Hosting companies and corporate data centres need more computing per rack, without a separate power feed, cooling system and manager for every server. We need a rack chassis for plug-in (blade) servers that gives eight server sleds and six network switches shared power, air and remote management. Staff work on it while it runs, from a cold aisle in front and a hot aisle with the network cables behind. No single failed or removed fan, supply or manager may stop it.

The chassis should serve ten years while link speeds rise. Sled and switch teams can place their data connectors to suit. Bought rack rails carry the weight on ledges that lie within the 7U space.

We build 4,000 a year. We are a server maker with final assembly and a sheet-metal shop, and regular suppliers for machining, castings, mouldings, extrusions, circuit boards, cable sets, springs, die-cut parts, coating and welding.

| Item | Target or limit |
|---|---|
| Rack | EIA-310, 19 inch, 7U; body passes 450 mm; rail ledges 14 mm wide, 2 mm thick |
| Depth, handles included | 900 mm at most |
| Mass without sleds and switches | 65 kg at most |
| Sleds | 8; 42 x 250 mm; 11 kg and 700 W each; 12 V |
| Switches | 4 of 424 x 27 mm, 2 of 205 x 24 mm; 12 V; 4.5 kg each at most |
| Power | 8 kW with either of two feeds lost; 220 to 240 V; 16 A C21 cords |
| Air | 25 K rise through the sleds at most, any one fan stopped |
| Exchange of fans, supplies, managers | running, no tools; release at 20 N or less |
| Standards | IEC 62368-1, EN 55032 class A |
| Factory cost without supplies | US$2,000 at most |

---

**1. What the numbers ask**

- Eight sleds weigh 8 x 11 x 9.81 = 863 N. I design their floor for 900 N.
- 8 kW at 12 V is 667 A.
- The sleds give off 5,600 W. At 25 K they need 5,600 / (1.2 x 1,005 x 25) = 0.186 m3/s, with a fan stopped.
- A 7U panel is 7 x 44.45 - 0.8 = 310.3 mm high, so height is the scarce dimension.

**2. Sleds meet switches directly**

The usual choice is a midplane, a board between sleds and switches. It would fix the link speed for ten years and stand across the sleds' air. Instead the sleds stand upright and the switches lie flat, so every sled crosses every wide switch. They plug into each other through 30 x 50 windows in a steel bulkhead, and a faster link needs only new sleds and wide switches. The two half-width switches reach no sled this way; their data path isn't drawn yet and must be settled before release. Guide pins on the bulkhead align both sides before the connectors meet.

**3. Sharing out 306 mm of height**

From the underside, the rear shelves' top faces lie at 58, 88, 151.5 and 241.5, and the roof's inner face at 306.2. This gives rows for inlets and managers, two half-width switches, two wide switches, rear fans, and two more wide switches.

The rear fans are five of 80 mm, in housings 85 high. A 92 mm fan in the same housing would be 97 high. That is 12 mm more, and only 2.6 mm is left under the panel height. The edges above the switch and fan mouths are folded under for the hands that reach in, which costs each of these mouths 3.2 mm.

**4. Three separate air paths**

A wide switch fills its row, so the rear fans cannot draw through it. Eight sleds at a mean pitch of 45 take 360 of the 435 mm between the walls. The 75 mm left over holds a central column, 73 wide, with four 60 mm fans that push air to the switches and managers. The rear fans pull through the sleds, and the supplies blow along the floor.

A stopped fan would let air run backwards. Each fan bay therefore ends in a steel screen with 5 mm square holes, covered by 0.1 mm film flaps that the fan's own air lifts. Behind a rear fan 144 holes give 3,600 mm2, against about 3,400 mm2 for the fan's ring. The screens also contain radio noise.

**5. Six supplies, because of the cord**

Two supplies per feed would have to give 4 kW each, and 4,000 / 220 = 18 A is too much for a 16 A cord. Three per feed draw (2,667 + 350 loss) / 220 = 13.7 A each. I take bought 3,000 W units, so one feed gives 9 kW, or 750 A.

The main board is 4 mm thick, with five 4 oz planes (0.14 mm) per pole. Across its width the density is 750 / (430 x 0.70) = 2.5 A/mm2. With one feed lost the current enters through half the width, at about 5 A/mm2.

Two tinned copper bars, 22 x 3, take 175 A up to a vertical board in the column. At their bolt slots the density is 175 / (16.5 x 3) = 3.5 A/mm2. That board feeds the wide switches, the front fans and, by cable, the rear fans' board.

**6. A double skin of thin sheet**

The chassis is 1.2 mm galvanised steel. The hood alone is 0.73 m2 x 9.42 kg/m2 = 6.9 kg, and 1.5 mm sheet would add 1.7 kg to it. Inner walls stand 2.5 mm inside the skin. One 2.4 mm wall would weigh the same, but the latch slots and switch-lever seats would open to the outside; here the skin closes them. The 2.5 mm ears fit in the gap.

Partitions and column walls, 255 high, tie the sled floor to the hood and rest with tabs in slots of the bulkhead. Dividers between the supplies hang the base from that floor. The base steps up 2.5 mm at each side for the rail ledges.

**7. Exchange by hand, and no wrong way in**

- **Fans.** All nine share one latch, button, spring and plug, which saves moulds. The button's stem wedges a springy arm aside. The catch sits about 1.4 mm deep in the bay wall.
- **Supplies.** A moulded side latch is pushed sideways at its tab.
- **Managers.** There are two, so one can be exchanged while the other works. A zinc lever draws each connector home: 30 degrees moves the module 5.9 mm. With the grip 75 mm from the pivot, the ratio is 75 x 0.524 / 5.9 = 6.7, so 20 N at the grip gives 134 N.
- **Wrong way up.** Stops in the bays run into slots in the fans and supplies. Upside down, a rear fan or supply stands out 14 mm and a front fan 40 mm, and neither latches.

**8. Making 4,000 a year**

- **Turret punch and brake:** large sheets used once per chassis, which need no tool of their own. Bends, apart from the open hems, have an inside radius of one thickness. Edges that a hand meets are brushed.
- **Progressive dies:** repeated sheets such as partitions, fan and supply dividers, fan cases and module trays, at 8,000 a year or more. The small module divider joins them at 4,000.
- **Injection moulding, PC-ABS V0:** housings, handles, latches, strips and covers, with at least 0.5 degree draft on deep faces.
- **Others:** die-cast and nickel-plated levers; sawn profiles for heat sinks and raceways; die-cut films and foam.
- **Finish:** only the rear panel and module covers are painted, for cost. Their contact faces stay bare.
- **Bought:** fans, supplies, C22 inlets, connectors, guide pins, gaskets, cable sets and fasteners.

**9. Building from the floor up**

1. Clinch standoffs and studs into the sheets. Fit earth leads and supply dividers to the base.
2. Push the mains leads onto the supply sockets, then fit the main board and the sled floor.
3. Add the bulkhead. Hook the column together round the vertical board, lower it in, bolt the bars, and add the partitions.
4. Build the rear panel with its shelves, and the fan cage, on the bench with solid rivets. Slide both in and lead the mains leads out through the inlet openings.
5. Rivet on walls, switch guides, ears and hood with blind rivets where only one side is open. Add the edge strips.
6. Wire the inlets in front of the panel and snap them in.
7. Slide in fans, supplies and managers. Test earth bond, insulation and every bay.

**10. Check against the brief**

- **Rack:** met. Body 445 wide for 450, and 307.7 high over its label for 310.3; ears 482, holes 465.1 apart; 15 mm of raised floor at each side for 14 mm ledges.
- **Depth:** met, 816.6 of 900 from rear fan button to supply handle.
- **Mass:** to be weighed; estimate 56 kg.
- **Sleds and switches:** sizes fit as drawn, but sheet tolerances must be added up before release, and the screw tabs shortened or sled guides moved if they use up a gap. A 42 sled has 42.55 beside the column, between tray hooks and guide fin, and 251.3 of height. The narrowest wide-switch mouth is 424.6, between the hood's screw tabs, which leaves a 424 switch 0.3 a side, and the half-width mouth is 24.4 high at its lowest, over a flange of the divider. Floor sag under 900 N and shelf sag under two switches, 88 N, are to be tested.
- **Power:** met by rating, 9 kW from one feed at 13.7 A per cord for 8 kW. Main-board heating beside the supplies, at 5 A/mm2, is to be tested.
- **Air:** to be tested. I estimate 215 l/s with one rear fan out, so 5,600 / (1.2 x 1,005 x 0.215) = 21.6 K on average; the worst sled's share of that air is to be worked out.
- **Exchange:** tool-free, met. Release force is to be tested; estimates are 10 to 14 N for fans, 13 N for supplies and 3 x 2,300 x 7.5 x 1.6 / 8,000 = 10 N for the managers' release arm.
- **One unit lost:** met for supplies, as five give 15 kW. Switch air with a front fan out, and one manager's takeover from the other, aren't shown and must be worked out.
- **Standards:** to be tested.
- **Cost:** not costed yet, and must be before release. The shared fan latch, the few painted parts and dies kept mainly for repeated pieces serve it.

Trade-offs and open points:

- The power boards are riveted in and cannot be changed in the field, so they must last the ten years; their heat and connector wear over that time are still to be calculated.
- A supply's catch is 1.1 mm deep, but only 0.8 with all side play against it. This stays open: find its hold at the worst tolerances, and cut the play if it can slip.
- The boards are drawn without their circuits, whose pin-outs must be checked before boards are ordered.

design.py (build123d, millimetres) builds the pieces and their assembly, and ends with product, the parts list, where each made piece names the folder of its shop programs. Its other words: bodies: what moves as one, the first standing still; joins: how the copies of a body hold; joints: a tree, each at 0 in the pose drawn; stops: copies that meet at the end of a range; followers: pushed along until they touch; springs: their two ends; cables: drawn only; order: each copy with the way it comes from, and how far; show: about six seconds of the product at work; limbs: a latch, tab or flap that bends as part of its piece; carries: the load of its use; yearly: how many are made in a year; spec: the ratings, loads, sizes and flows of such a product; tools: tool points with their payload. Part 1 of 3:

FILE: design.py
"""7U modular blade server chassis. The rear face lies at y = 0, the front at y = FRONT."""
from itertools import pairwise
from math import asin, degrees, radians, tan

from build123d import *


# ---- shell: an outer skin of hood and base, and an inner wall on each side
WIDTH, HEIGHT, FRONT = 445, 307.4, 795
T, T_UNIT, FILM = 1.2, 1.0, 0.3                 # chassis sheet, sheet of the plug-in units, labels
GAP = 2.5                                       # between skin and wall; the ears are as thick
SKIN, ROOF = WIDTH / 2 - T, HEIGHT - T          # inner faces
WALL = SKIN - GAP - T
STEP, STEP_X, STEP_ANGLE = 2.5, 200.5, 20       # the floor steps up where the rack's rails carry it
WAIST, FLANGE = 57, 13
SIDES = (-1, 1)
RIVET_D, RIVET_HOLE, RIVET_SINK, RIVET_EDGE, RIVET_TAIL = 3, 3.1, 4.5, 7.7, 1.5
HEM_R, HEM_L = 1, 7                             # the hems are open, so that the sheet does not crack
HEM_H = 2 * (T + HEM_R)
TAB, TAB_PLAY, HOOK = 12, 0.2, 4
DRAFT, SHELL = 0.5, 1.5                         # mouldings
FILLET, SHUT_OFF = 0.8, 3                       # their inside corners; the lean of a notch's sides, where the mould's halves meet
STANDOFF_D, CLINCH_D, WASHER_T, STOP_L = 4.2, 5.4, 0.5, 3
CATCH_PLAY, OVERTRAVEL = 0.9, 1                 # behind a catch; ahead of a plug when its unit meets its stop

# ---- ears: EIA-310 19 inch rack, holes 465.1 apart
EAR_X, EAR_Y, EAR_LEG = 241, 779, 44
RACK_X, RACK_SLOT, RACK_WELL, RACK_GAP = 465.1 / 2, (7.4, 6), (10.6, 9), 0.8    # for M5 screws
RACK_Z = (6.35 - RACK_GAP, 2 * 44.45 + 22.23 - RACK_GAP)
SKIN_END = EAR_Y - 6                            # the skin's bends end short of the ears
COVER_X, COVER_SEAM, COVER_SCREWS = 214.6, 174, [(234, 60), (234, 190)]
PORT_X, POWER_Z, USB_Z, MICRO_Z, VIDEO_Z = -223, 296, (280, 257), 238, 219
CONTROL_Y, CONTROL_SCREWS, CONTROL_WIRES = EAR_Y + 3.6, [(-233.5, z) for z in (212, 250, 291)], (-218.6, 229)
RACEWAY, RACEWAY_AT, RACEWAY_SLOPE = (24, 500, 2.4), (522, 162), 18     # covers an ear's cables on the inside of each wall
BAR_X, BAR_Z, BAR_L = 221, 246, 45
TAG_Z, TAG_H = 101, 40
TAG_L, TAG_OUT, TAG_PRONG, TAG_FLEX, TAG_GUIDE = 86, 65, 20, 3.5, FRONT - EAR_Y

# ---- rear bays, by the top faces of their shelves
SHELF_C, SHELF_B, SHELF_FAN, SHELF_A = 58, 88, 151.5, 241.5
BULKHEAD, SHELF_C_END, LIP, RIB = 218, 165, 16, 0.6
SWITCH_BAYS = (SHELF_B, SHELF_A)
GUIDE_Z, RAIL_H = 29.5, 2.4                     # over the shelf: the rail between two switches
SWITCH_Z = (14, 14 + GUIDE_Z + RAIL_H / 2)      # their sockets
GUIDE_Y, GUIDE_L, GUIDE_CELL, GUIDE_FLOOR = 12, 196, (24.3, 8.7), 1.5
GUIDE_HOLES = [(GUIDE_L / 2 + s * 3.5 * GUIDE_CELL[0], s * GUIDE_CELL[1] / 2) for s in SIDES]
LEVER_SEATS = [SHELF_C + 17] + [z + dz for z in SWITCH_BAYS for dz in (17, 34)]
DUCT_X, DUCT_Z, DUCT_D, DUCT_SCREW_X = 35, 29, 14, 39.5
STRIP_SCREW = (216.3, 291)
FAN_PITCH = (2 * WALL + T) / 5
FAN_X = [FAN_PITCH * (i - 2) for i in range(5)]
DIVIDER_X, DIVIDER_L = [x + FAN_PITCH / 2 for x in FAN_X[:4]], 141.8
DIVIDER_TABS = (40, 110)

# ---- screens close the fan bays against radio noise; film flaps on them shut a bay whose fan is stopped or pulled
MESH, MESH_PITCH, MESH_ROWS = 5, 6.2, 4
WIDE, NARROW = 13, 5                            # columns of holes under one flap
FLAP_T, FLAP_PITCH, FLAP_SEAT, FLAP_LIFT = 0.1, 27.8, 0.5, 40
FLAP_L, FLAP_FREE = FLAP_PITCH - 0.2, (MESH_ROWS - 1) * MESH_PITCH + MESH + 2 * FLAP_SEAT
MESH_Z, COLUMN_SCREEN_Y = 196, 310.5

# ---- rear panel: IEC 60320 C22 inlets and the two management bays
INLET_X = [s * (169.6 + s * i * 28.6) for s in SIDES for i in (-1, 0, 1)]
INLET_Z, INLET_BODY, INLET_DEPTH = 25.8, (24.2, 32.2), 24
INLET_PINS, EARTH_PIN = [(-4, 6.5), (-4, -6.5)], (4, 0)
LIGHT_X, LIGHT_Z = [-202, -168.5, -140.4, 140.4, 168.5, 202], 51
POST_X, POST_Z = 116, 8.8
EARTH_STUDS = [Pos(s * 160 + 25 * i, 62) for s in SIDES for i in (-1, 0, 1)]     # one for each inlet, in the bare base
BOND_STUDS = [Pos(s * 172, 8) for s in SIDES]                                   # these earth the panel by its bare flange
CAGE_X, CAGE_Z, CAGE_TOP, CAGE_TABS = 121, 15.5, 51.5, (40, 130)
VENT, VENT_PITCH = 4, 5.4

# ---- front bays
SLED_FLOOR, FLOOR_Y, COLUMN_Y = 51, 275, BULKHEAD + T
PARTITION_Y = COLUMN_Y + 3                      # clear of the guide pins' screws
COLUMN_X, PARTITION_X = 36, 126
BAY_X = (-171, -81, 81, 171)                    # the four double bays
SLED_X = [x + s * 22.2 for x in BAY_X for s in SIDES]
SLED_GUIDE_L, SLED_GUIDE_H, SLED_PIN_Z = 380, 9, 230    # for sleds 42 wide and 250 high
COLUMN_H = ROOF - SLED_FLOOR
COLUMN_PITCH = (COLUMN_H + T) / 4
COLUMN_Z = [(i + 0.5) * COLUMN_PITCH - T / 2 for i in range(4)]
PARTITION_TABS = [COLUMN_H / 2 + s * 14 for s in SIDES]
TRAY_TABS = (335, 480, 625, 770)
SCREEN_TABS = [COLUMN_H / 2 + s * 96 for s in SIDES]
SUPPLY_PITCH = (2 * WALL + T) / 6
SUPPLY_X = [SUPPLY_PITCH * (i - 2.5) for i in range(6)]
SUPPLY_DIVIDER_X = [x + SUPPLY_PITCH / 2 for x in SUPPLY_X[:5]]
SUPPLY_W, SUPPLY_H, SUPPLY_Y, SUPPLY_Z = 70.8, 40, 786, 24
SUPPLY_L, SUPPLY_CATCH, SUPPLY_ROOT, SUPPLY_ARM, SUPPLY_FLEX = 385, 14, 38, 16, 5.3
SUPPLY_GRIP, SUPPLY_LUGS = 14, (425, 585, 745)
SUPPLY_FOOT = 7.4                               # of the latch; it ends short of its pocket, to leave room for the gate's scar
REAR_KEY, FRONT_KEY, SUPPLY_KEY, KEY_W = 14, 40, 14, 6      # a unit's stop runs so far into a slot: upside down, it stands out by that much

# ---- boards and their connectors
MAIN_Z, MAIN_T, MAIN_Y = 43, 4, (168, 398)
MAIN_POSTS, MAIN_LUG_Y, MAIN_LUG = [(x, 208) for x in (-182, -60, 60, 182)], 352, 24
MAIN_SCREWS = MAIN_POSTS + [(x + RIVET_EDGE, MAIN_LUG_Y) for x in SUPPLY_DIVIDER_X]
UPRIGHT_POST, UPRIGHT_T, UPRIGHT_Y, UPRIGHT_Z = 12, 2.4, (222, 292), (58, 302)
UPRIGHT_X = COLUMN_X + T / 2 - UPRIGHT_POST - UPRIGHT_T
UPRIGHT_SCREWS = [(y, z) for y in (244, 270) for z in (119, 272)] + [(257, 195)]
BUS_Y, BUS_W, BUS_T, BUS_FOOT, BUS_Z = (235, 261), 22, 3, -4, 82
BUS_SLOT, BUS_WASHER, TERMINAL = (8.5, 5.5), (5.3, 11, 1.2), (13, 13, 8)
FAN_BOARD_POST, FAN_BOARD_Y = 6, (144, 180)
FAN_BOARD_Z = SHELF_FAN - T + FAN_BOARD_POST
FAN_BOARD_SCREWS = [(x, 162) for x in (-195, *DIVIDER_X, 195)]
BOARD_T, BOARD_HOLE = 1.6, 3.2
FAN_NOSE, FAN_SOCKET, FAN_REACH = (10, 6, 11), (16, 12, 20), 13     # width, height, length
BAY_NOSE, BAY_SOCKET, BAY_FOOT = (11, 8, 14), (18, 15, 30), 12
MODULE_NOSE, MODULE_SOCKET = (30, 6, 10), (40, 14, 24)
SUPPLY_NOSE, SUPPLY_SOCKET, SUPPLY_NOSE_Z = (56, 10, 13), (66, 24, 24), 7
MAINS_TABS, HEADER, POWER_HEADER = (-10, 0, 10), (16, 7, 9), (30, 12, 12)
HEADER_PITCH = 2.54
FEED_AT = (172, 270)                            # the upright board's power header, far enough from the grommet for its lead to bend
MAINS_BOW, BOND_LOOP = 0.65, 125                # slack, so that an inlet is wired in front of its panel: the cores' bow, and the y where the earth lead turns

# ---- fan modules: y runs in from the grille, x and z from its middle
GRILLE_T, GRILLE_BAR, GRILLE_PITCH = 3, 1.4, (11.7, 10.3)
HANDLE_D, BOSS, FAN_SEAT = 18, 2.3, 36
REAR_W, REAR_H, REAR_Y = 85.4, 85, 4            # low enough for the open hem
REAR_Z = SHELF_FAN + 0.1 + REAR_H / 2
REAR_L, REAR_KEY_X = 120, 22
REAR_RIBS, RIB_W, RIB_TOP, RIB_END = (-36, 36), 1, 20, 36       # levels, width, and the y where a rib's ramp starts and ends
REAR_BUTTON, REAR_HANDLE = (-32, -27.2), (41.6, -36, -14.5)
CASE_W, CASE_H = 70.2, 62.2
CASE_L, PAD_T = 464, 6
BEZEL = (CASE_W - 2 * T_UNIT - 0.2, CASE_H - 2 * T_UNIT - 0.2)
FRONT_BUTTON, FRONT_HANDLE = (-24.4, 18), -12
FAN_80, FAN_60 = (80, 80, 71.5), (60, 56, 50)   # side, depth, hole pattern
GUARD_Y, GUARD_LUGS = FAN_SEAT + FAN_80[1], (-22, 22)
GUARD_SCREWS = [(s * FAN_80[2] / 2,) * 2 for s in SIDES]
LUG_RAMP = (1, 2, 12)                           # rise, length, width
REAR_PLUG = (0, FAN_BOARD_Z + BOARD_T + FAN_SOCKET[1] / 2 - REAR_Z)
FRONT_PLUG = (FAN_SOCKET[1] / 2 - UPRIGHT_X, -14)
BUTTON, BUTTON_PROUD, BUTTON_STROKE, LATCH_FLEX = 10, 2.6, 3.5, 9.5
LATCH_SCREW, LATCH_H, LATCH_ROOT, BARB = (8.4, 7.4), 8, (-7.1, 32), (11, 19)    # from the button's axis
SPRING_D, SPRING_WIRE, SPRING_COILS, SPRING_FREE = 6, 0.5, 9, 30
SPRING_L = HANDLE_D + BUTTON_PROUD - SHELL
REAR_SCREWS = [(REAR_BUTTON[0] + LATCH_SCREW[0], REAR_BUTTON[1] + LATCH_SCREW[1]), (37.2, -25.2)]
FRONT_SCREWS = [(FRONT_BUTTON[0] + LATCH_SCREW[0], s * (FRONT_BUTTON[1] + LATCH_SCREW[1])) for s in (1, -1)]

# ---- management modules: from the middle of the face's lower edge
MODULE_W, MODULE_H = 119.8, 35.6
MODULE_L, MODULE_POST = 163, 5
MODULE_TOP = MODULE_POST + BOARD_T
PIVOT, RELEASE_POST, RELEASE_ROOT = (48.5, 9), (-52, 31), (-38.3, 25)
RELEASE_PEG = (RELEASE_POST[0], RELEASE_POST[1] + 25)
MODULE_SCREWS = [PIVOT, RELEASE_POST, (-51, 150), (51, 150)]
LEVER_Z, LEVER_T, LEVER_OPEN = T_UNIT + 0.05, 3, 45
LEVER_CAM, LEVER_STROKE, LEVER_EJECT = 30, 5.9, 10      # so many degrees of the lever move the module so far; so far it stands out with the lever open
NOSE, NOSE_FACE, JAW = 12.9, -2.5, (10.8, -10.8)        # from the pivot
HUB_R, COLLAR_R, LEVER_BORE, TAIL, TAIL_W = 7.5, 3.7, 4.3, 12, 3.2
COLLAR_PLAY = 0.3                                       # under the board, so that its screw does not clamp the lever
COIL_R, COIL_WIRE, COIL_PITCH, COIL_TURN, COIL_FREE = 4.2, 0.6, 0.65, 702, -65      # the lever's torsion spring, wound up as it is fitted
COIL_Z, COIL_LEGS = 3.25, (7, 20.3)
RELEASE_ARM, RELEASE_T, RELEASE_FLEX = 2.9, 3.7, 4.5
RELEASE_STOP = (RELEASE_ROOT[0] - (RELEASE_ARM + STANDOFF_D) / 2 - 20 * tan(radians(RELEASE_FLEX)) - 0.05, RELEASE_ROOT[1] - 20)
JACK_X, JACK = (-27.4, -2.8), (16, 13.4, 21)
ID_BUTTON, STATUS_LIGHT, SERIAL = (14.2, 13.7), (24.6, 16.5), (34.4, 17.5)
CHIP_AT, CHIP, SINK = (0, 85), (23, 2), (40, 20)


def at(x, y, z, way=(0, 0, 1)):
    """A place whose z axis points the given way."""
    return Location(Plane((x, y, z), z_dir=way))


def at_y(y):
    return Plane.XZ.offset(-y)


def nested(outer, inner):
    return [a * b for a in outer for b in inner]


RIGHT, IN, OUT, DOWN = (1, 0, 0), (0, 1, 0), (0, -1, 0), (0, 0, -1)
REAR_FANS = [Pos(x, REAR_Y, REAR_Z) for x in FAN_X]
FRONT_FANS = [Pos(0, FRONT - HANDLE_D, SLED_FLOOR + z) * Rot(Z=180) for z in COLUMN_Z]
SUPPLIES = [Pos(x, SUPPLY_Y, SUPPLY_Z) * Rot(Z=180) for x in SUPPLY_X]
MODULES = [Pos(s * (CAGE_X + T / 2) / 2, 0, CAGE_Z + 0.05) for s in SIDES]
BUTTONS = [p * Pos(x, 0, z) for fans, (x, z) in ((REAR_FANS, REAR_BUTTON), (FRONT_FANS, FRONT_BUTTON)) for p in fans]
SUPPLY_SCREW = at(2.5 - SUPPLY_W / 2, SUPPLY_ROOT + 4, 0, (-1, 0, 0))
FAN_DIVIDERS = [Pos(x, 0, SHELF_FAN) for x in DIVIDER_X]
COLUMN_WALLS, PARTITIONS = ([Pos(x, 0, SLED_FLOOR), Pos(-x, 0, ROOF) * Rot(Y=180)] for x in (COLUMN_X, PARTITION_X))
GUIDES = [Pos(s * WALL, GUIDE_Y, z + GUIDE_Z) * Rot(Y=90 + 90 * s) for z in SWITCH_BAYS for s in SIDES]
GROMMET = at(0, BULKHEAD, 170, IN)              # takes the fan board's leads through the bulkhead
SUPPLY_DIVIDERS = [Pos(X=x) for x in SUPPLY_DIVIDER_X]
REAR_STOPS = [p * at(REAR_KEY_X, REAR_L - REAR_KEY + STANDOFF_D / 2, SHELF_FAN - T - REAR_Z) for p in REAR_FANS]
FRONT_STOPS = [p * at(-COLUMN_X - T / 2, CASE_L - 4 - FRONT_KEY + STANDOFF_D / 2, 0, RIGHT) for p in FRONT_FANS]
SUPPLY_STOPS = [p * at(0, SUPPLY_L - SUPPLY_KEY + STANDOFF_D / 2, -SUPPLY_Z) for p in SUPPLIES]
MODULE_STOPS = [p * at(40, MODULE_L + STANDOFF_D / 2, CAGE_Z - T - p.position.Z) for p in MODULES]
GUIDE_PINS = [at(s * PARTITION_X, BULKHEAD, z + dz, OUT) for z in SWITCH_BAYS for dz in SWITCH_Z for s in SIDES]
SLED_PINS = [at(x, BULKHEAD + T, SLED_PIN_Z, IN) for x in SLED_X]
FLOOR_GUIDES, ROOF_GUIDES = ([Pos(x, y, z) * Rot(X=turn) * Rot(Z=180 * (x < 0)) for x in BAY_X] for y, z, turn in ((510, SLED_FLOOR, 0), (590, ROOF, 180)))
RACEWAYS = [Pos(s * WALL, *RACEWAY_AT) * Rot(X=RACEWAY_SLOPE) * Rot(Y=-90 * s) for s in SIDES]
WIDE_FIELDS = [(x, MESH_Z + i * FLAP_PITCH) for x in FAN_X for i in (0, 1)]     # the middles of the screens' fields of holes
LOW_FIELDS = [(x + s * (WIDE - NARROW) * MESH_PITCH / 2, MESH_Z - FLAP_PITCH) for x in FAN_X for s in SIDES]
COLUMN_FIELDS = [(u * NARROW * MESH_PITCH / 2, SLED_FLOOR + z + v * FLAP_PITCH / 2) for z in COLUMN_Z for u, v in ((-1, 1), (1, 1), (-1, -1))]


def wall_seam(ys, zs, x=WALL):
    return [at(s * x, y, z, (s, 0, 0)) for s in SIDES for y in ys for z in zs]


# ---- riveted seams: each place lies between the two sheets, and points to the rivet's head
DIVIDER_RIVETS = [at(-RIVET_EDGE, y, SHELF_A - T - SHELF_FAN) for y in (15, 76, 135)]
PARTITION_RIVETS = [at(RIVET_EDGE, y, z) for z in (0, COLUMN_H) for y in (300, 460, 615, 772)]
PARTITION_SEAM = [at(*p.position) for p in nested(COLUMN_WALLS + PARTITIONS, PARTITION_RIVETS)]
SLED_GUIDE_RIVETS = [at(RIVET_EDGE, y, 0) for y in (-170, 0, 170)]
SUPPLY_FEET, SUPPLY_HEADS = [at(RIVET_EDGE, y, T) for y in (385, 530, 690, 780)], [at(RIVET_EDGE, y, SLED_FLOOR - T) for y in SUPPLY_LUGS]
CASE_RIVETS = wall_seam((130, CASE_L - 30), [CASE_H / 2 - RIVET_EDGE], CASE_W / 2 - T_UNIT)
MODULE_RIVETS = wall_seam((30, MODULE_L - 20), [MODULE_H - RIVET_EDGE], MODULE_W / 2 - T_UNIT)
SOLID_SEAMS = {     # squeezed flush while the pieces lie open on the bench
    "panel to shelf": [at(s * x, 7.5, SHELF_C - T) for s in SIDES for x in (42, 125.5, 208.7)],
    "cage to shelf": [at(s * (CAGE_X - 6), y, SHELF_C - T) for s in SIDES for y in (26, 150)],
    "C divider foot": [at(-RIVET_EDGE, y, SHELF_C) for y in (20, 150)],
    "C divider head": [at(RIVET_EDGE, y, SHELF_B - T) for y in (14, 150)],
    "fan dividers": nested(FAN_DIVIDERS, DIVIDER_RIVETS),
    **{name: [at(x, DIVIDER_L + 8.3, z) for x in (-205, *DIVIDER_X, 205)] for name, z in (("screen foot", SHELF_FAN), ("screen head", SHELF_A - T))},
    "supply divider feet": nested(SUPPLY_DIVIDERS, SUPPLY_FEET),
}
BLIND_SEAMS = {     # pulled from one side as the chassis closes
    "partition feet": [p for p in PARTITION_SEAM if p.position.Z < HEIGHT / 2],
    "partition heads": [p for p in PARTITION_SEAM if p.position.Z > HEIGHT / 2],
    "floor guides": nested(FLOOR_GUIDES, SLED_GUIDE_RIVETS),
    "roof guides": [at(*p.position) for p in nested(ROOF_GUIDES, SLED_GUIDE_RIVETS)],
    "supply divider heads": nested(SUPPLY_DIVIDERS, SUPPLY_HEADS),
    "panel to base": [at(x, 8, T, DOWN) for x in (-160, -55, 55, 160)],
    "shelves to bulkhead": [at(x, BULKHEAD, z + 8.5, IN) for x in BAY_X for z in SWITCH_BAYS],
    "shelf C": wall_seam((8, 150), [SHELF_C + 8]),
    "shelf B": wall_seam((8, 100, 195), [SHELF_B + 8]),
    "fan shelf": wall_seam((8, 100, 195), [SHELF_FAN - 8.3]),
    "shelf A": wall_seam((8, 100, 195), [SHELF_A + 8]),
    "bulkhead": wall_seam([BULKHEAD + 8.3], (75, 180, 290)),
    "sled floor": wall_seam((300, 440, 580, 720), [SLED_FLOOR + 11]),
}
SEAMS = SOLID_SEAMS | BLIND_SEAMS
WALL_SEAMS = ("shelf C", "shelf B", "fan shelf", "shelf A", "bulkhead", "sled floor")
PANEL_RIVETS = [at(s * x, T, z, IN) for s in SIDES for x, z in ((127.6, 50), (104, 8.6), (6.3, 8.6))]
SKIN_Y = (45, 255, 475, 695)
BASE_RIVETS, HOOD_RIVETS = (wall_seam(SKIN_Y, zs, WALL + T) for zs in ([47], (80, 292)))     # the base's lie above the supplies
EAR_RIVETS = wall_seam([EAR_Y - 30], (40, 90, 190, 280), WALL + T + GAP / 2)


def seams(*names):
    return [place for name in names for place in SEAMS[name]]


# ======================================================== features that many pieces share
CUT = Mode.SUBTRACT


def block(x0, x1, y0, y1, z0, z1, mode=Mode.ADD):
    with Locations(((x0 + x1) / 2, (y0 + y1) / 2, (z0 + z1) / 2)):
        Box(abs(x1 - x0), abs(y1 - y0), abs(z1 - z0), mode=mode)


def bent(along, line, start, end, t=T):
    """Sheet whose middle follows the line, with an inside radius of one thickness."""
    plane = {"x": Plane.YZ.offset(start), "y": at_y(start), "z": Plane.XY.offset(start)}[along]
    normals = [Vector(a[1] - b[1], b[0] - a[0]).normalized() for a, b in pairwise(line)]
    mitres = [(m + n) / (1 + m.dot(n)) for m, n in pairwise(normals[:1] + normals + normals[-1:])]
    right, left = ([Vector(p) + m * s * t / 2 for p, m in zip(line, mitres)] for s in SIDES)
    with BuildSketch(plane) as section:
        Polygon(*right, *left[::-1], align=None)
        for (m, n), *corners in zip(pairwise(normals), left[1:], right[1:]):
            for corner, radius in zip(corners, (t, 2 * t) if m.cross(n).Z > 0 else (2 * t, t)):
                fillet(section.vertices().sort_by_distance(corner)[0], radius)
    extrude(section.sketch, end - start, dir=[float(along == axis) for axis in "xyz"])


def channel(half, z, rim, start, end, t=T):
    """A U of outer width 2 x half; its web's middle lies at z, and its flanges end at rim."""
    x = half - t / 2
    bent("y", [(-x, rim), (-x, z), (x, z), (x, rim)], start, end, t)


def hem(z, half):
    """The rear edge of a sheet whose top lies at z, folded under."""
    r = HEM_H / 2
    with BuildSketch(Plane.YZ) as section:
        with Locations((r, z - r)):
            Circle(r)
            Rectangle(HEM_L - r, HEM_H, align=(Align.MIN, Align.CENTER))
            Circle(HEM_R, mode=CUT)
            Rectangle(HEM_L, 2 * HEM_R, align=(Align.MIN, Align.CENTER), mode=CUT)
    extrude(section.sketch, half, both=True)


def holes(places, d, depth=8):
    with Locations(*places):
        Cylinder(d / 2, depth, mode=CUT)

def windows(places, w, h, y=0, depth=8):
    """Square-cut openings along y, about places (x, z)."""
    with Locations(*[(x, y, z) for x, z in places]):
        Box(w, depth, h, mode=CUT)


def mesh(fields, columns):
    """The places (x, z) of a screen's square holes."""
    cells = GridLocations(MESH_PITCH, MESH_PITCH, columns, MESH_ROWS).local_locations
    return [(x + cell.position.X, z + cell.position.Y) for x, z in fields for cell in cells]


def tab_slots(places, length=TAB):
    with Locations(*places):
        Box(T + TAB_PLAY, length + TAB_PLAY, 3 * T, mode=CUT)


def rivet_form(d, grip, flat_head=False, blind=False):
    sink = (RIVET_SINK - RIVET_HOLE) / 2
    r, z = d / 2, grip / 2
    head = [(r, z), (r + 1, z), (r + 1, z + 1), (0, z + 1)] if flat_head else [(r, z - sink), (r + sink, z), (0, z)]
    tail = [(0, -z - RIVET_TAIL), (r, -z - RIVET_TAIL)] if blind else [(0, -z)]
    with BuildPart() as rivet:
        with BuildSketch(Plane.XZ):
            Polygon(*tail, (r + sink, -z), (r, sink - z), *head, align=None)
        revolve(axis=Axis.Z)
    return rivet.part


def rivet_holes(places, grip=2 * T):
    """Holes that are countersunk on the outer faces of a seam."""
    cutter = rivet_form(RIVET_HOLE, grip)
    with Locations(*places):
        add(cutter, mode=CUT)


def emboss(places, l, w, h, r=3, t=T):
    """Forms with a flat top of l x w and walls at 45 degrees, raised from the face that the places lie on."""
    with BuildPart(mode=Mode.PRIVATE) as form:
        with BuildSketch():
            Circle(l / 2 + h) if l == w else RectangleRounded(l + 2 * h, w + 2 * h, r + h)
        extrude(amount=h, taper=45)
    with Locations(*places):
        add(form.part)
    with Locations(*[place * Pos(Z=-t) for place in places]):
        add(form.part, mode=CUT)


def along_y(section, start, end, taper=0, mode=Mode.ADD, blend=0):
    """Extrudes a sketch in (x, z) from one y to another; with a taper it narrows on the way, and a blend rounds all edges but the first face's."""
    with BuildPart(mode=Mode.PRIVATE) as prism:
        extrude(section, abs(end - start), taper=taper)
        if blend:
            fillet(prism.edges() - prism.faces().sort_by(Axis.Z)[0].edges(), blend)
        if end > start:
            mirror(about=Plane.XY, mode=Mode.REPLACE)
    with Locations(at_y(start)):
        add(prism.part, mode=mode)


def drafted(x0, x1, z0, z1, start, end, r=0, mode=Mode.ADD):
    """A moulded block or pocket along y."""
    with BuildSketch() as section:
        with Locations(((x0 + x1) / 2, (z0 + z1) / 2)):
            RectangleRounded(abs(x1 - x0), abs(z1 - z0), r) if r else Rectangle(abs(x1 - x0), abs(z1 - z0))
    along_y(section.sketch, start, end, DRAFT, mode)


def pocket(x0, x1, z0, z1, start, end, mode=CUT, taper=DRAFT):
    """A moulded pocket along y, with round inside corners."""
    with BuildSketch() as section:
        with Locations(((x0 + x1) / 2, (z0 + z1) / 2)):
            Rectangle(abs(x1 - x0), abs(z1 - z0))
    along_y(section.sketch, start, end, taper, mode, FILLET)


def pegs(places, d, start, end, mode=Mode.ADD, taper=0):
    """Round bosses or holes along y, about places (x, z)."""
    with BuildSketch() as section:
        with Locations(*places):
            Circle(d / 2)
    along_y(section.sketch, start, end, taper, mode)


def latch_slot(x, face, way, z):
    """The seat of a fan module's barb in a wall at x."""
    block(x - 4, x + 4, face + way * (BARB[0] - CATCH_PLAY), face + way * (BARB[1] + 1), z - LATCH_H / 2 - 1.5, z + LATCH_H / 2 + 1.5, CUT)


def supply_slot(x):
    block(x - 4, x + 4, SUPPLY_Y - SUPPLY_CATCH + CATCH_PLAY, SUPPLY_Y - SUPPLY_CATCH - 9, SUPPLY_Z - SUPPLY_ARM / 2 - 1, SUPPLY_Z + SUPPLY_ARM / 2 + 1, CUT)


def nose_slot(x):
    """The seat of a management lever's nose."""
    block(x - 2, x + 2, PIVOT[1] + NOSE_FACE, PIVOT[1] + 4, CAGE_Z - 3, CAGE_Z + LEVER_Z + LEVER_T + 0.8, CUT)


# ======================================================== chassis
def skin_dimples(places):
    emboss([place * Pos(Z=GAP) * Rot(X=180) for place in places], 9, 9, GAP)
    holes(places, RIVET_HOLE)


def make_base():
    x, slope = SKIN + T / 2, STEP / tan(radians(STEP_ANGLE))
    half = [(STEP_X, T / 2), (STEP_X + slope, STEP + T / 2), (x, STEP + T / 2), (x, WAIST)]
    with BuildPart() as base:
        bent("y", [(-u, v) for u, v in half[::-1]] + half, 0, SKIN_END)
        block(4 - STEP_X, STEP_X - 4, SKIN_END, FRONT, 0, T)
        emboss([at(x, 590, T) * Rot(Z=90) for x in SUPPLY_X], 340, 12, STEP)    # runners under the supplies
        skin_dimples(BASE_RIVETS)
        rivet_holes(seams("panel to base", "supply divider feet"))
        rivet_holes(EAR_RIVETS, 2 * T + GAP)
        holes([at(x, y, 0) for x, y in MAIN_POSTS] + SUPPLY_STOPS, STANDOFF_D)
        holes(EARTH_STUDS + BOND_STUDS, 4)
    return base.part


def make_hood():
    x, z = STRIP_SCREW
    with BuildPart() as hood:
        channel(WIDTH / 2, ROOF + T / 2, WAIST + 0.3, 0, SKIN_END)
        block(4 - SKIN, SKIN - 4, SKIN_END, FRONT, ROOF, HEIGHT)
        block(-EAR_X, EAR_X, EAR_Y, FRONT, ROOF, HEIGHT)
        block(-WIDTH, WIDTH, 0, 4, z - 7, HEIGHT, CUT)
        hem(HEIGHT, WALL - 1)
        for s in SIDES:     # tabs for the edge strips' screws
            bent("z", [(s * (SKIN + T / 2), 8), (s * (SKIN + T / 2), T / 2), (s * (x - 4), T / 2)], z - 5, z + 5)
        holes([at(s * x, 0, z, IN) for s in SIDES], 2.3)
        with BuildSketch(Plane.YZ):     # slots for the lifting handles
            with Locations(*[(y, z) for y in (400, 505, 600, 690) for z in (180, 268)]):
                SlotOverall(20, 9, rotation=90)
        extrude(amount=WIDTH, both=True, mode=CUT)
        skin_dimples(HOOD_RIVETS)
        rivet_holes(seams("partition heads", "roof guides"))
        rivet_holes(EAR_RIVETS, 2 * T + GAP)
    return hood.part


def make_wall(side):
    with BuildPart() as wall:
        block(side * WALL, side * (WALL + T), 0, EAR_Y - 1, STEP + T, ROOF)
        block(-WIDTH, WIDTH, 0, 3, STRIP_SCREW[1] - 7, ROOF, CUT)
        rivet_holes(seams(*WALL_SEAMS) + BASE_RIVETS + HOOD_RIVETS)
        rivet_holes(EAR_RIVETS, 2 * T + GAP)
        holes(nested(GUIDES, [at(0, y, z, RIGHT) for y, z in GUIDE_HOLES]), RIVET_HOLE)
        for z in LEVER_SEATS:   # the switches' levers bear in these
            block(-WIDTH, WIDTH, 5, 11, z, z + 7, CUT)
        supply_slot(WALL) if side > 0 else latch_slot(-WALL, REAR_Y, 1, REAR_Z + REAR_BUTTON[1])
    return wall.part


def make_ear(side):
    x, y = side * (SKIN - GAP / 2), EAR_Y - GAP / 2
    with BuildPart() as ear:
        bent("z", [(x, EAR_Y - EAR_LEG), (x, y), (side * EAR_X, y)], 6, ROOF - 2, GAP)
        block(side * (SKIN + 5), side * EAR_X, EAR_Y - GAP, EAR_Y, 0, ROOF - 2)
        with BuildSketch(at_y(EAR_Y)):
            with Locations(*[(side * RACK_X, z) for z in RACK_Z]):
                SlotOverall(*RACK_SLOT)
        extrude(amount=GAP, mode=CUT)
        holes(EAR_RIVETS, RIVET_HOLE)
        with Locations(*[at(side * u, EAR_Y - GAP, z, OUT) for u, z in COVER_SCREWS]):
            CounterSinkHole(1.6, 3.1, GAP, 90)
    return ear.part


def switch_shelf(z):
    """The floor of a pair of switch bays, with lips along the walls and the bulkhead."""
    channel(WALL, z - T / 2, z + LIP, 2.5, BULKHEAD - 5)
    hem(z, WALL - 3)
    for s in SIDES:
        bent("x", [(BULKHEAD - 10, z - T / 2), (BULKHEAD - T / 2, z - T / 2), (BULKHEAD - T / 2, z + 7)],
             *sorted((s * (DUCT_X + 4), s * (WALL - 4))))
    for x in BAY_X:
        block(x - 5, x + 5, BULKHEAD - T, BULKHEAD, z + 5, z + 13)
    rivet_holes(seams("shelves to bulkhead"))


def make_shelf_a():
    z = SHELF_A - T
    with BuildPart() as shelf:
        switch_shelf(SHELF_A)
        emboss([at(x - 2, 20.5, z, DOWN) for x in FAN_X], 62, 21, RIB)
        emboss([at(x, 96, z, DOWN) * Rot(Z=90) for x in FAN_X], 90, 28, RIB, 5)
        emboss([at(0, 167, z, DOWN)], 416, 14, RIB)
        rivet_holes(seams("shelf A", "fan dividers", "screen head"))
    return shelf.part


def make_shelf_b():
    with BuildPart() as shelf:
        switch_shelf(SHELF_B)
        emboss([at(s * 112, 34, SHELF_B - T, DOWN) for s in SIDES], 192, 32, RIB, 5)
        emboss([at(s * 112, 74, SHELF_B - T, DOWN) for s in SIDES], 192, 28, RIB, 10)
        holes([at(174, 11, SHELF_B)], 6)
        rivet_holes(seams("shelf B", "C divider head"))
    return shelf.part


def make_shelf_c():
    with BuildPart() as shelf:
        channel(WALL, SHELF_C - T / 2, SHELF_C + FLANGE, 0, SHELF_C_END)
        emboss([at(s * 114, 17.5, SHELF_C) for s in SIDES], 192, 4, RIB, 1.5)
        emboss([at(s * x, 7.2, SHELF_C) for s in SIDES for x in (54, 141, 194)], 6, 6, RIB)
        holes([at(175, 29, SHELF_C)], 6)
        tab_slots([(0, y, SHELF_C) for y in CAGE_TABS])
        rivet_holes(seams("shelf C", "panel to shelf", "cage to shelf", "C divider foot"))
    return shelf.part


def make_fan_shelf():
    with BuildPart() as shelf:
        channel(WALL, SHELF_FAN - T / 2, SHELF_FAN - FLANGE, 2.5, BULKHEAD - 0.5)
        hem(SHELF_FAN, WALL - 3)
        holes([at(x, y, SHELF_FAN) for x, y in FAN_BOARD_SCREWS] + REAR_STOPS, STANDOFF_D)
        tab_slots([(x, y - HOOK / 2, SHELF_FAN) for x in DIVIDER_X for y in DIVIDER_TABS], TAB + HOOK)
        rivet_holes(seams("fan shelf", "screen foot"))
    return shelf.part


def make_fan_screen():
    """Also the beam that carries the fan cage and shelf A from wall to wall"""
    y, low, high, half = DIVIDER_L + T / 2, SHELF_FAN + T / 2, SHELF_A - 1.5 * T, WALL - 0.2
    with BuildPart() as screen:
        bent("x", [(y + FLANGE, low), (y, low), (y, high), (y + FLANGE, high)], -half, half)
        rivet_holes(seams("screen foot", "screen head"))
        windows([(x, REAR_Z + REAR_PLUG[1]) for x in FAN_X], FAN_SOCKET[0] + 1, FAN_SOCKET[1] + 1, y)
        windows(mesh(WIDE_FIELDS, WIDE) + mesh(LOW_FIELDS, NARROW), MESH, MESH, y)
    return screen.part


def make_flap(columns):
    """Glued along its top edge, and lifted by the fan's air"""
    return make_film((columns - 1) * MESH_PITCH + MESH + 2 * FLAP_SEAT, FLAP_L, FLAP_T, 1)


def make_fan_divider():
    top = SHELF_A - SHELF_FAN - 1.5 * T
    with BuildPart() as divider:
        bent("y", [(0, 0), (0, top), (-FLANGE, top)], HEM_L + 1, DIVIDER_L)
        block(-T / 2, T / 2, 0, HEM_L + 1, 0, SHELF_A - SHELF_FAN - HEM_H - 0.2)
        for y in DIVIDER_TABS:      # hooks, on which the fan shelf hangs
            block(-T / 2, T / 2, y - TAB / 2, y + TAB / 2 + HOOK, -T - 1.7, 0)
            block(-T, T, y + TAB / 2, y + TAB / 2 + HOOK, -T - 0.1, 0, CUT)
        latch_slot(0, REAR_Y, 1, REAR_Z + REAR_BUTTON[1] - SHELF_FAN)
        rivet_holes(DIVIDER_RIVETS)
    return divider.part


def make_c_divider():
    low, high = SHELF_C + T / 2, SHELF_B - 1.5 * T
    with BuildPart() as divider:
        bent("y", [(-FLANGE, low), (0, low), (0, high), (FLANGE, high)], HEM_L + 1, SHELF_C_END)
        bent("y", [(-FLANGE, low), (0, low), (0, SHELF_B - HEM_H - 0.2)], 2, HEM_L + 1)
        rivet_holes(seams("C divider foot", "C divider head"))
    return divider.part


def make_rear_panel():
    top, low = SHELF_C - 1.5 * T, 1.5 * T
    upper = [s * (135.3 + VENT_PITCH * i) for s in SIDES for i in range(15)]
    upper = [x for x in upper if min(abs(x - light) for light in LIGHT_X) > 4.9]
    lower = [s * (14.8 + VENT_PITCH * i) for s in SIDES for i in range(16)]
    under_inlets = [s * (130.5 + VENT_PITCH * i) for s in SIDES for i in range(13)]
    with BuildPart() as panel:
        bent("x", [(T / 2, STEP + T + 0.2), (T / 2, top), (FLANGE, top)], 1.4 - WALL, WALL - 1.4)
        block(-STEP_X, STEP_X, 0, T, 0, 6, CUT)
        bent("x", [(FLANGE, low), (T / 2, low), (T / 2, 8)], 1.5 - STEP_X, STEP_X - 1.5)
        block(-CAGE_X, CAGE_X, -1, 2, CAGE_Z, CAGE_TOP, CUT)
        windows([(x, INLET_Z) for x in INLET_X], INLET_BODY[0] + 0.2, INLET_BODY[1] + 0.2)
        windows([(x, 48.8) for x in upper] + [(x, 9.8) for x in lower], VENT, VENT)
        windows([(x, 55.4) for x in upper] + [(x, 3.4) for x in lower + under_inlets], VENT, 6, depth=7)
        holes([at(x, 0, LIGHT_Z - 1, IN) for x in LIGHT_X], 3.1)
        holes([at(s * POST_X, 0, POST_Z, IN) for s in SIDES], CLINCH_D)
        with Locations(*nested(BOND_STUDS, [Pos(0, 2.5, low)])):
            Box(4.4, 9.4, 2 * T, mode=CUT)
        rivet_holes(PANEL_RIVETS + seams("panel to shelf", "panel to base"))
    return panel.part


def make_module_cage():
    x, low, top, tab = CAGE_X + T / 2, CAGE_Z - T / 2, SHELF_C - 1.5 * T, 1.5 * T
    with BuildPart() as cage:
        channel(CAGE_X + T, low, 43, T + 0.2, 18)
        bent("y", [(FLANGE - x, top), (-x, top), (-x, low), (x, low), (x, top), (x - FLANGE, top)], 18, MODULE_L)
        for s in SIDES:
            bent("z", [(s * x, 16), (s * x, tab), (s * (x + 10), tab)], 45.5, 54.2)
            block(s * CAGE_X, s * (CAGE_X + T), 5, 16, 40, 46)
        for u, w in ((-104, 5), (0, 11.3), (104, 5)):
            block(u - w - 2, u + w + 2, 0, 5, 0, 20, CUT)
            bent("x", [(8, low), (tab, low), (tab, 4)], u - w, u + w)
        block(6 - CAGE_X, CAGE_X - 6, MODULE_L, MODULE_L + 8, CAGE_Z - T, CAGE_Z)
        holes(MODULE_STOPS, STANDOFF_D)
        nose_slot(CAGE_X + T / 2)
        tab_slots([(0, y, CAGE_Z) for y in CAGE_TABS])
        rivet_holes(PANEL_RIVETS + seams("cage to shelf"))
    return cage.part


def make_module_divider():
    with BuildPart() as divider:
        block(-T / 2, T / 2, 0, 16, CAGE_Z + 0.1, CAGE_TOP - 0.1)
        block(-T / 2, T / 2, 16, MODULE_L, CAGE_Z, SHELF_C - T)
        for y in CAGE_TABS:
            block(-T / 2, T / 2, y - TAB / 2, y + TAB / 2, CAGE_Z - T, SHELF_C)
        nose_slot(0)
    return divider.part


def make_bulkhead():
    """Sleds stop on its front, and switches on its back."""
    x, y = WALL - T / 2, BULKHEAD + T / 2
    with BuildPart() as bulkhead:
        bent("z", [(-x, y + FLANGE), (-x, y), (x, y), (x, y + FLANGE)], MAIN_Z + MAIN_T + 1.5, ROOF - 0.5)
        windows([(u, z + 34) for u in SLED_X for z in SWITCH_BAYS], 30, 50, y)     # sleds meet switches here
        windows([(u, SHELF_FAN + 37) for u in SLED_X], 37, 71, y)                  # air to the rear fans
        windows([(0, z + GUIDE_Z) for z in SWITCH_BAYS], 60, 50, y)                # air from the front fans
        windows([(0, 77)], 30, 16, y)
        tab_slots([p * Pos(0, y, z) * Rot(X=90) for p in COLUMN_WALLS + PARTITIONS for z in PARTITION_TABS])
        holes(GUIDE_PINS + SLED_PINS, 3.2)
        holes([GROMMET], 20)
        holes([at(s * DUCT_SCREW_X, y, z + GUIDE_Z, IN) for s in SIDES for z in SWITCH_BAYS], 2.3)
        rivet_holes(seams("bulkhead", "shelves to bulkhead"))
    return bulkhead.part


def make_sled_floor():
    z, y = SLED_FLOOR - T / 2, FRONT - FILM - T / 2
    with BuildPart() as floor:
        channel(WALL, z, SLED_FLOOR + LIP, FLOOR_Y, SKIN_END)
        bent("x", [(SKIN_END - 5, z), (y, z), (y, SUPPLY_Z + SUPPLY_H / 2 + 0.4)], 4 - WALL, WALL - 4)
        for v, length in ((345, 110), (570, 260)):      # a sled rides on a flange under its inner edge, and on a runner under its outer
            emboss([at(s * (x + 14), v, SLED_FLOOR) * Rot(Z=90) for s in SIDES for x in SLED_X[4:]], length, 4, T, 1.5)
        emboss([at(x, v, SLED_FLOOR - T, DOWN) for x in SUPPLY_X for v in (420, 742)], 8, 8, 4.5)  # keep the supplies down
        for x in SLED_X:    # latch seats
            block(x - 4, x + 4, 772, 784, z - T, z + T, CUT)
            block(x - 8, x + 8, 708, 722, z - T, z + T, CUT)
        rivet_holes(seams("sled floor", "partition feet", "floor guides", "supply divider heads"))
    return floor.part


def make_sled_guide():
    """Its fin parts two single sleds, on the floor and under the roof; a double sled has a groove for it"""
    half = SLED_GUIDE_L / 2
    with BuildPart() as guide:
        bent("y", [(FLANGE, T / 2), (0, T / 2), (0, SLED_GUIDE_H)], -half, half)
        chamfer(guide.edges().filter_by(Axis.X).group_by(Axis.Z)[-1], 3)
        rivet_holes(SLED_GUIDE_RIVETS)
    return guide.part


def make_partition(start=PARTITION_Y):
    with BuildPart() as partition:
        bent("y", [(FLANGE, T / 2), (0, T / 2), (0, COLUMN_H - T / 2), (FLANGE, COLUMN_H - T / 2)], start, FRONT - 1)
        for z in PARTITION_TABS:    # these rest in the bulkhead, so that the partition carries the sled floor
            block(-T / 2, T / 2, BULKHEAD - 2, start, z - TAB / 2, z + TAB / 2)
        rivet_holes(PARTITION_RIVETS)
    return partition.part

def make_column_wall():
    with BuildPart() as wall:
        add(make_partition(COLUMN_Y))
        tab_slots([Pos(0, y, z + COLUMN_PITCH / 2) * Rot(Y=90) for z in COLUMN_Z[:3] for y in TRAY_TABS], TAB + HOOK)
        for z in SCREEN_TABS:
            block(-T, T, COLUMN_SCREEN_Y - TAB_PLAY / 2, COLUMN_SCREEN_Y + T + HOOK, z - (TAB + TAB_PLAY) / 2, z + (TAB + TAB_PLAY) / 2, CUT)
        holes([at(0, y, ROOF - BUS_Z, RIGHT) for y in BUS_Y], 7)        # a key reaches the bus bars' screws through these
        for z in COLUMN_Z:
            latch_slot(0, FRONT - HANDLE_D, -1, z + FRONT_BUTTON[1])
        holes([at(0, y, z - SLED_FLOOR, RIGHT) for y, z in UPRIGHT_SCREWS] + nested([COLUMN_WALLS[0].inverse()], FRONT_STOPS), STANDOFF_D)
    return wall.part


def make_column_tray():
    """Its hooks tie the column's walls together. They point forward in one wall and back in the other, and so lock it."""
    x, out, neck = COLUMN_X - T / 2, COLUMN_X + T / 2 + 0.05, (TAB + HOOK) / 2
    root, tip = neck - TAB, neck + HOOK
    with BuildPart() as tray:
        block(-x, x, COLUMN_SCREEN_Y + T, FRONT - 1, -T / 2, T / 2)
        with BuildSketch():
            with Locations(*[Pos(Y=y) * Rot(Z=turn) for y in TRAY_TABS for turn in (0, 180)]):
                Polygon((x, root), (out, root), (out + T, root + 2), (out + T, tip - 0.5), (out + T - 0.5, tip), (out, tip), (out, neck), (x, neck), align=None)
        extrude(amount=T / 2, both=True)
    return tray.part


def make_column_screen():
    """Closes the front fans' bays"""
    x, y = COLUMN_X - T / 2, COLUMN_SCREEN_Y
    with BuildPart() as screen:
        block(-x, x, y, y + T, SLED_FLOOR, ROOF)
        for z in SCREEN_TABS:
            block(-x - T, x + T, y, y + T, SLED_FLOOR + z - TAB / 2, SLED_FLOOR + z + TAB / 2)
        windows([(-FRONT_PLUG[0], SLED_FLOOR + z + FRONT_PLUG[1]) for z in COLUMN_Z], 12, 17, y)
        windows(mesh(COLUMN_FIELDS, NARROW), MESH, MESH, y)
    return screen.part


def make_column_seal():
    """Foam between the main board and a column wall, which squeezes it from 6 to 4"""
    return make_film(11, 54, PAD_T, 1)


def make_supply_divider():
    """Hangs the base, with the supplies on it, from the sled floor; its rear lug holds the main board against the plugs' push."""
    low, rim = 1.5 * T, MAIN_Z - 3
    lugs = [(y, 30, SLED_FLOOR - 1.5 * T) for y in SUPPLY_LUGS] + [(MAIN_LUG_Y, MAIN_LUG, MAIN_Z - T / 2)]
    with BuildPart() as divider:
        bent("y", [(FLANGE, low), (0, low), (0, rim)], MAIN_LUG_Y - MAIN_LUG / 2, FRONT - 4)
        for y, length, z in lugs:
            bent("y", [(0, rim - 2), (0, z), (FLANGE, z)], y - length / 2, y + length / 2)
        supply_slot(0)
        holes([at(RIVET_EDGE, MAIN_LUG_Y, MAIN_Z)], STANDOFF_D)
        rivet_holes(SUPPLY_FEET + SUPPLY_HEADS)
    return divider.part


def make_film(w, l, t=FILM, r=2):
    with BuildPart() as film:
        with BuildSketch():
            RectangleRounded(w, l, r)
        extrude(amount=t)
    return film.part


def make_top_film():
    return make_film(438, 480)


def make_front_film():
    return make_film(2 * WALL - 10, 4.1)


def make_raceway():
    w, length, h = RACEWAY
    with BuildPart() as raceway:
        block(-w / 2, w / 2, -length / 2, length / 2, 0, h)
        block(3 - w / 2, w / 2 - 3, -length / 2, length / 2, 0, h - 1, CUT)
    return raceway.part


def make_edge_strip(side):
    outer, inner, (x, z) = side * WIDTH / 2, side * (WALL + 0.2), STRIP_SCREW
    with BuildPart() as strip:
        block(inner, outer, -2, 0, SHELF_C, 302)
        for low, high, reach in ((107, 118, 215), (140, 151, 214.5), (262, 271, 214), (z - 5, 302, 212.5)):   # tabs for the bays' names
            block(side * reach, outer, -2, 0, low, high)
        drafted(side * (WALL + T + 0.1), side * (SKIN - 0.1), SHELF_C + 2, z - 9, 0, 12)    # tongue between wall and skin
        pegs([(side * x, z)], 3.2, -2, 0, CUT)
    return strip.part


def make_switch_guide():
    with BuildPart() as guide:
        with BuildSketch(Plane.YZ):
            with Locations((GUIDE_L / 2, 0)):
                RectangleRounded(GUIDE_L, 18, 2)
        extrude(amount=4.5, taper=2 * DRAFT)
        with BuildSketch(Plane.YZ.offset(4.5)):
            with Locations((GUIDE_L / 2, 0)):
                with GridLocations(*GUIDE_CELL, 8, 2):
                    Rectangle(22.8, 6.3)
        extrude(amount=GUIDE_FLOOR - 4.5, mode=CUT)
        fillet(guide.edges(Select.LAST).filter_by_position(Axis.X, GUIDE_FLOOR - 0.1, 4), FILLET)
        with BuildSketch(Plane.YZ.offset(4.5)):     # the rail between two switches
            with Locations((GUIDE_L / 2, 0)):
                SlotOverall(GUIDE_L - 6, RAIL_H)
        extrude(amount=4.5, taper=2 * DRAFT)
        holes([at(0, y, z, RIGHT) for y, z in GUIDE_HOLES], RIVET_HOLE)
    return guide.part


def make_air_duct():
    """Leads the front fans' air into a pair of switches, round their power sockets."""
    h, d, x = DUCT_Z, DUCT_D, UPRIGHT_X - BAY_SOCKET[1] / 2
    with BuildPart() as duct:
        drafted(-DUCT_X, DUCT_X, -h, h, 0, -d, 2)
        block(-DUCT_SCREW_X - 4, DUCT_SCREW_X + 4, -2, 0, -5, 5)
        pocket(2 - DUCT_X, DUCT_X - 2, 2 - h, h - 2, 0, 2 - d)
        for z, (low, high) in zip(SWITCH_Z, ((-19, -1), (1, 20))):      # each switch has a window of its own, without a shutter
            block(3 - DUCT_X, DUCT_X - 3, -d, 3 - d, low, high, CUT)
            windows([(x, z - GUIDE_Z)], BAY_SOCKET[1] + 1, BAY_SOCKET[0] + 1, -d)
        pegs([(s * DUCT_SCREW_X, 0) for s in SIDES], 3.2, -2, 0, CUT)
    return duct.part


def cover_outline(side, inset=0):
    outer, inner, low, top, waist = EAR_X - inset, COVER_X + inset, WALL + 0.2 + inset, ROOF - inset, SLED_FLOOR + 2 + inset
    with BuildSketch() as outline:
        Polygon(*[(side * x, z) for x, z in ((low, inset), (outer, inset), (outer, top), (inner, top), (inner, waist), (low, waist))][::side], align=None)
    return outline.sketch


def make_ear_cover(side):
    back, wells, screws = FRONT - 2, [(side * RACK_X, z) for z in RACK_Z], [(side * x, z) for x, z in COVER_SCREWS]
    with BuildPart() as cover:
        along_y(cover_outline(side), EAR_Y, FRONT, DRAFT)
        along_y(cover_outline(side, SHELL), EAR_Y, back, DRAFT, CUT, FILLET)
        pegs(wells, 14.6, back, EAR_Y, taper=DRAFT)
        pegs(screws, 6, back, EAR_Y, taper=DRAFT)
        along_y(cover_outline(side), EAR_Y, FRONT, DRAFT, Mode.INTERSECT)
        with BuildSketch() as bores:
            with Locations(*wells):
                SlotOverall(*RACK_WELL)
        along_y(bores.sketch, FRONT, EAR_Y, DRAFT, CUT)
        pegs(screws, 2.4, EAR_Y, back, CUT, DRAFT)
        block(side * COVER_X, side * EAR_X, FRONT - 0.5, FRONT, COVER_SEAM - 0.5, COVER_SEAM + 0.5, CUT)
        if side > 0:
            windows([(BAR_X, BAR_Z)], 3.2, BAR_L + 0.2, FRONT, 4)
        else:
            pegs(CONTROL_SCREWS, 4.8, back, CONTROL_Y, taper=DRAFT)
            pegs(CONTROL_SCREWS, 1.8, CONTROL_Y, back, CUT, DRAFT)
            for z, w, h in [(POWER_Z, 8, 8), *[(z, 6, 13.4) for z in USB_Z], (MICRO_Z, 3.2, 8), (VIDEO_Z, 5.8, 8.6)]:
                windows([(PORT_X, z)], w + 0.4, h + 0.4, FRONT, 4)
            windows([(0.65 - WALL, TAG_Z)], 1.3, TAG_H + 0.4, FRONT, 4 + 2 * FILLET)
            for s in SIDES:     # rails for the tag
                drafted(-COVER_X - 1, -WALL - 2, TAG_Z + s * (TAG_H / 2 + 0.2), TAG_Z + s * (TAG_H / 2 + 1.9), back, EAR_Y)
    return cover.part


def make_info_tag():
    z, barb, bump = TAG_H / 2, -TAG_OUT - TAG_GUIDE, -TAG_GUIDE - 1.2
    with BuildPart() as tag:
        block(-0.5, 0.5, -TAG_L, 0, -z, z)
        with BuildSketch(Plane.YZ):     # on springy prongs, a barb ends the pull and a bump keeps the tag in
            Polygon((-TAG_L, -z), (barb - 0.6, -z - 1), (barb, -z - 1), (barb, -z), align=None)
            Polygon((bump - 1.5, z), (bump + 1.5, z), (bump, z + 0.9), align=None)
        extrude(amount=0.5, both=True)
        block(-1, 1, -TAG_L, TAG_PRONG - TAG_L, 2 - z, 3.6 - z, CUT)
        block(-1, 1, bump - TAG_PRONG, bump + 3.5, z - 4.6, z - 3, CUT)
        block(-1, 1, bump + 2, bump + 3.5, z - 3, z, CUT)
        block(-3, 1.5, 0, 3, -z - 2, z + 2)
    return tag.part


# ======================================================== boards and bus bars
def board(x0, x1, y0, y1, t, screws):
    with BuildPart() as bare:
        block(x0, x1, y0, y1, 0, t)
        holes([at(x, y, 0) for x, y in screws], BOARD_HOLE)
    return bare.part


def make_main_board():
    with BuildPart() as bare:
        add(board(-215, 215, *MAIN_Y, MAIN_T, MAIN_SCREWS))
        rivets = [p.position for p in seams("partition feet", "floor guides")]
        holes([at(p.X, p.Y, 0) for p in rivets if p.Y < MAIN_Y[1]], 6)      # room for the rivets above it while they are pulled
    return bare.part


def make_upright_board():
    """Its x is the chassis's z."""
    return board(*UPRIGHT_Z, *UPRIGHT_Y, UPRIGHT_T, [(z, y) for y, z in UPRIGHT_SCREWS])


def make_fan_board():
    return board(-205, 205, *FAN_BOARD_Y, BOARD_T, FAN_BOARD_SCREWS)


def make_control_board():
    """Its x is the chassis's z, its y the chassis's x."""
    with BuildPart() as bare:
        block(205, 303, -238.5, -217, 0, BOARD_T)
        holes([at(z, x, 0) for x, z in CONTROL_SCREWS], 2.4)
    return bare.part


def make_module_board():
    return board(-57, 57, 2, MODULE_L - 1, BOARD_T, MODULE_SCREWS)


def make_bus_bar():
    """Bolted to a terminal on each board; its slots take up the scatter between them."""
    x, z = UPRIGHT_X - TERMINAL[2] - BUS_T / 2, MAIN_Z + MAIN_T + TERMINAL[2] + BUS_T / 2
    with BuildPart() as bar:
        bent("y", [(BUS_FOOT - 9, z), (x, z), (x, BUS_Z + 9)], -BUS_W / 2, BUS_W / 2, BUS_T)
        with BuildSketch(Plane((BUS_FOOT, 0, z)), Plane((x, 0, BUS_Z), x_dir=DOWN, z_dir=RIGHT)):
            SlotOverall(*BUS_SLOT)
        extrude(amount=BUS_T, both=True, mode=CUT)
    return bar.part


# ======================================================== fan modules
def grille(w, h, keep):
    """Square openings within w x h; the cells that keep(x, z) names stay shut."""
    def cells(size, pitch):
        bars = [i * pitch for i in range(-4, 5) if abs(i * pitch) < size / 2 - 3]
        return list(zip([-size / 2] + [b + GRILLE_BAR / 2 for b in bars], [b - GRILLE_BAR / 2 for b in bars] + [size / 2]))
    with BuildSketch(at_y(0)) as openings:
        for x0, x1 in cells(w, GRILLE_PITCH[0]):
            for z0, z1 in cells(h, GRILLE_PITCH[1]):
                if not keep((x0 + x1) / 2, (z0 + z1) / 2):
                    with Locations(((x0 + x1) / 2, (z0 + z1) / 2)):
                        Rectangle(x1 - x0, z1 - z0)
    extrude(openings.sketch, -GRILLE_T - FILLET, mode=CUT)


def cup_hollow(w, h, length, mode=Mode.ADD):
    pocket(SHELL - w / 2, w / 2 - SHELL, SHELL - h / 2, h / 2 - SHELL, length, GRILLE_T, mode)


def cup(w, h, length, rim=0):
    """A rim is a last stretch without draft outside."""
    drafted(-w / 2, w / 2, -h / 2, h / 2, length - rim, 0, 2)
    if rim:
        with BuildSketch() as section:
            RectangleRounded(w, h, 2)
        along_y(section.sketch, length - rim, length)
    cup_hollow(w, h, length, CUT)


def barb_window(button, mode=CUT):
    """Its far edge backs the barb, and takes a pull on the handle off the springy arm."""
    x, z = button
    block(x - 40, x - 7, BARB[0] - 0.5, BARB[1] + 0.3, z - LATCH_H / 2 - 0.4, z + LATCH_H / 2 + 0.4, mode)
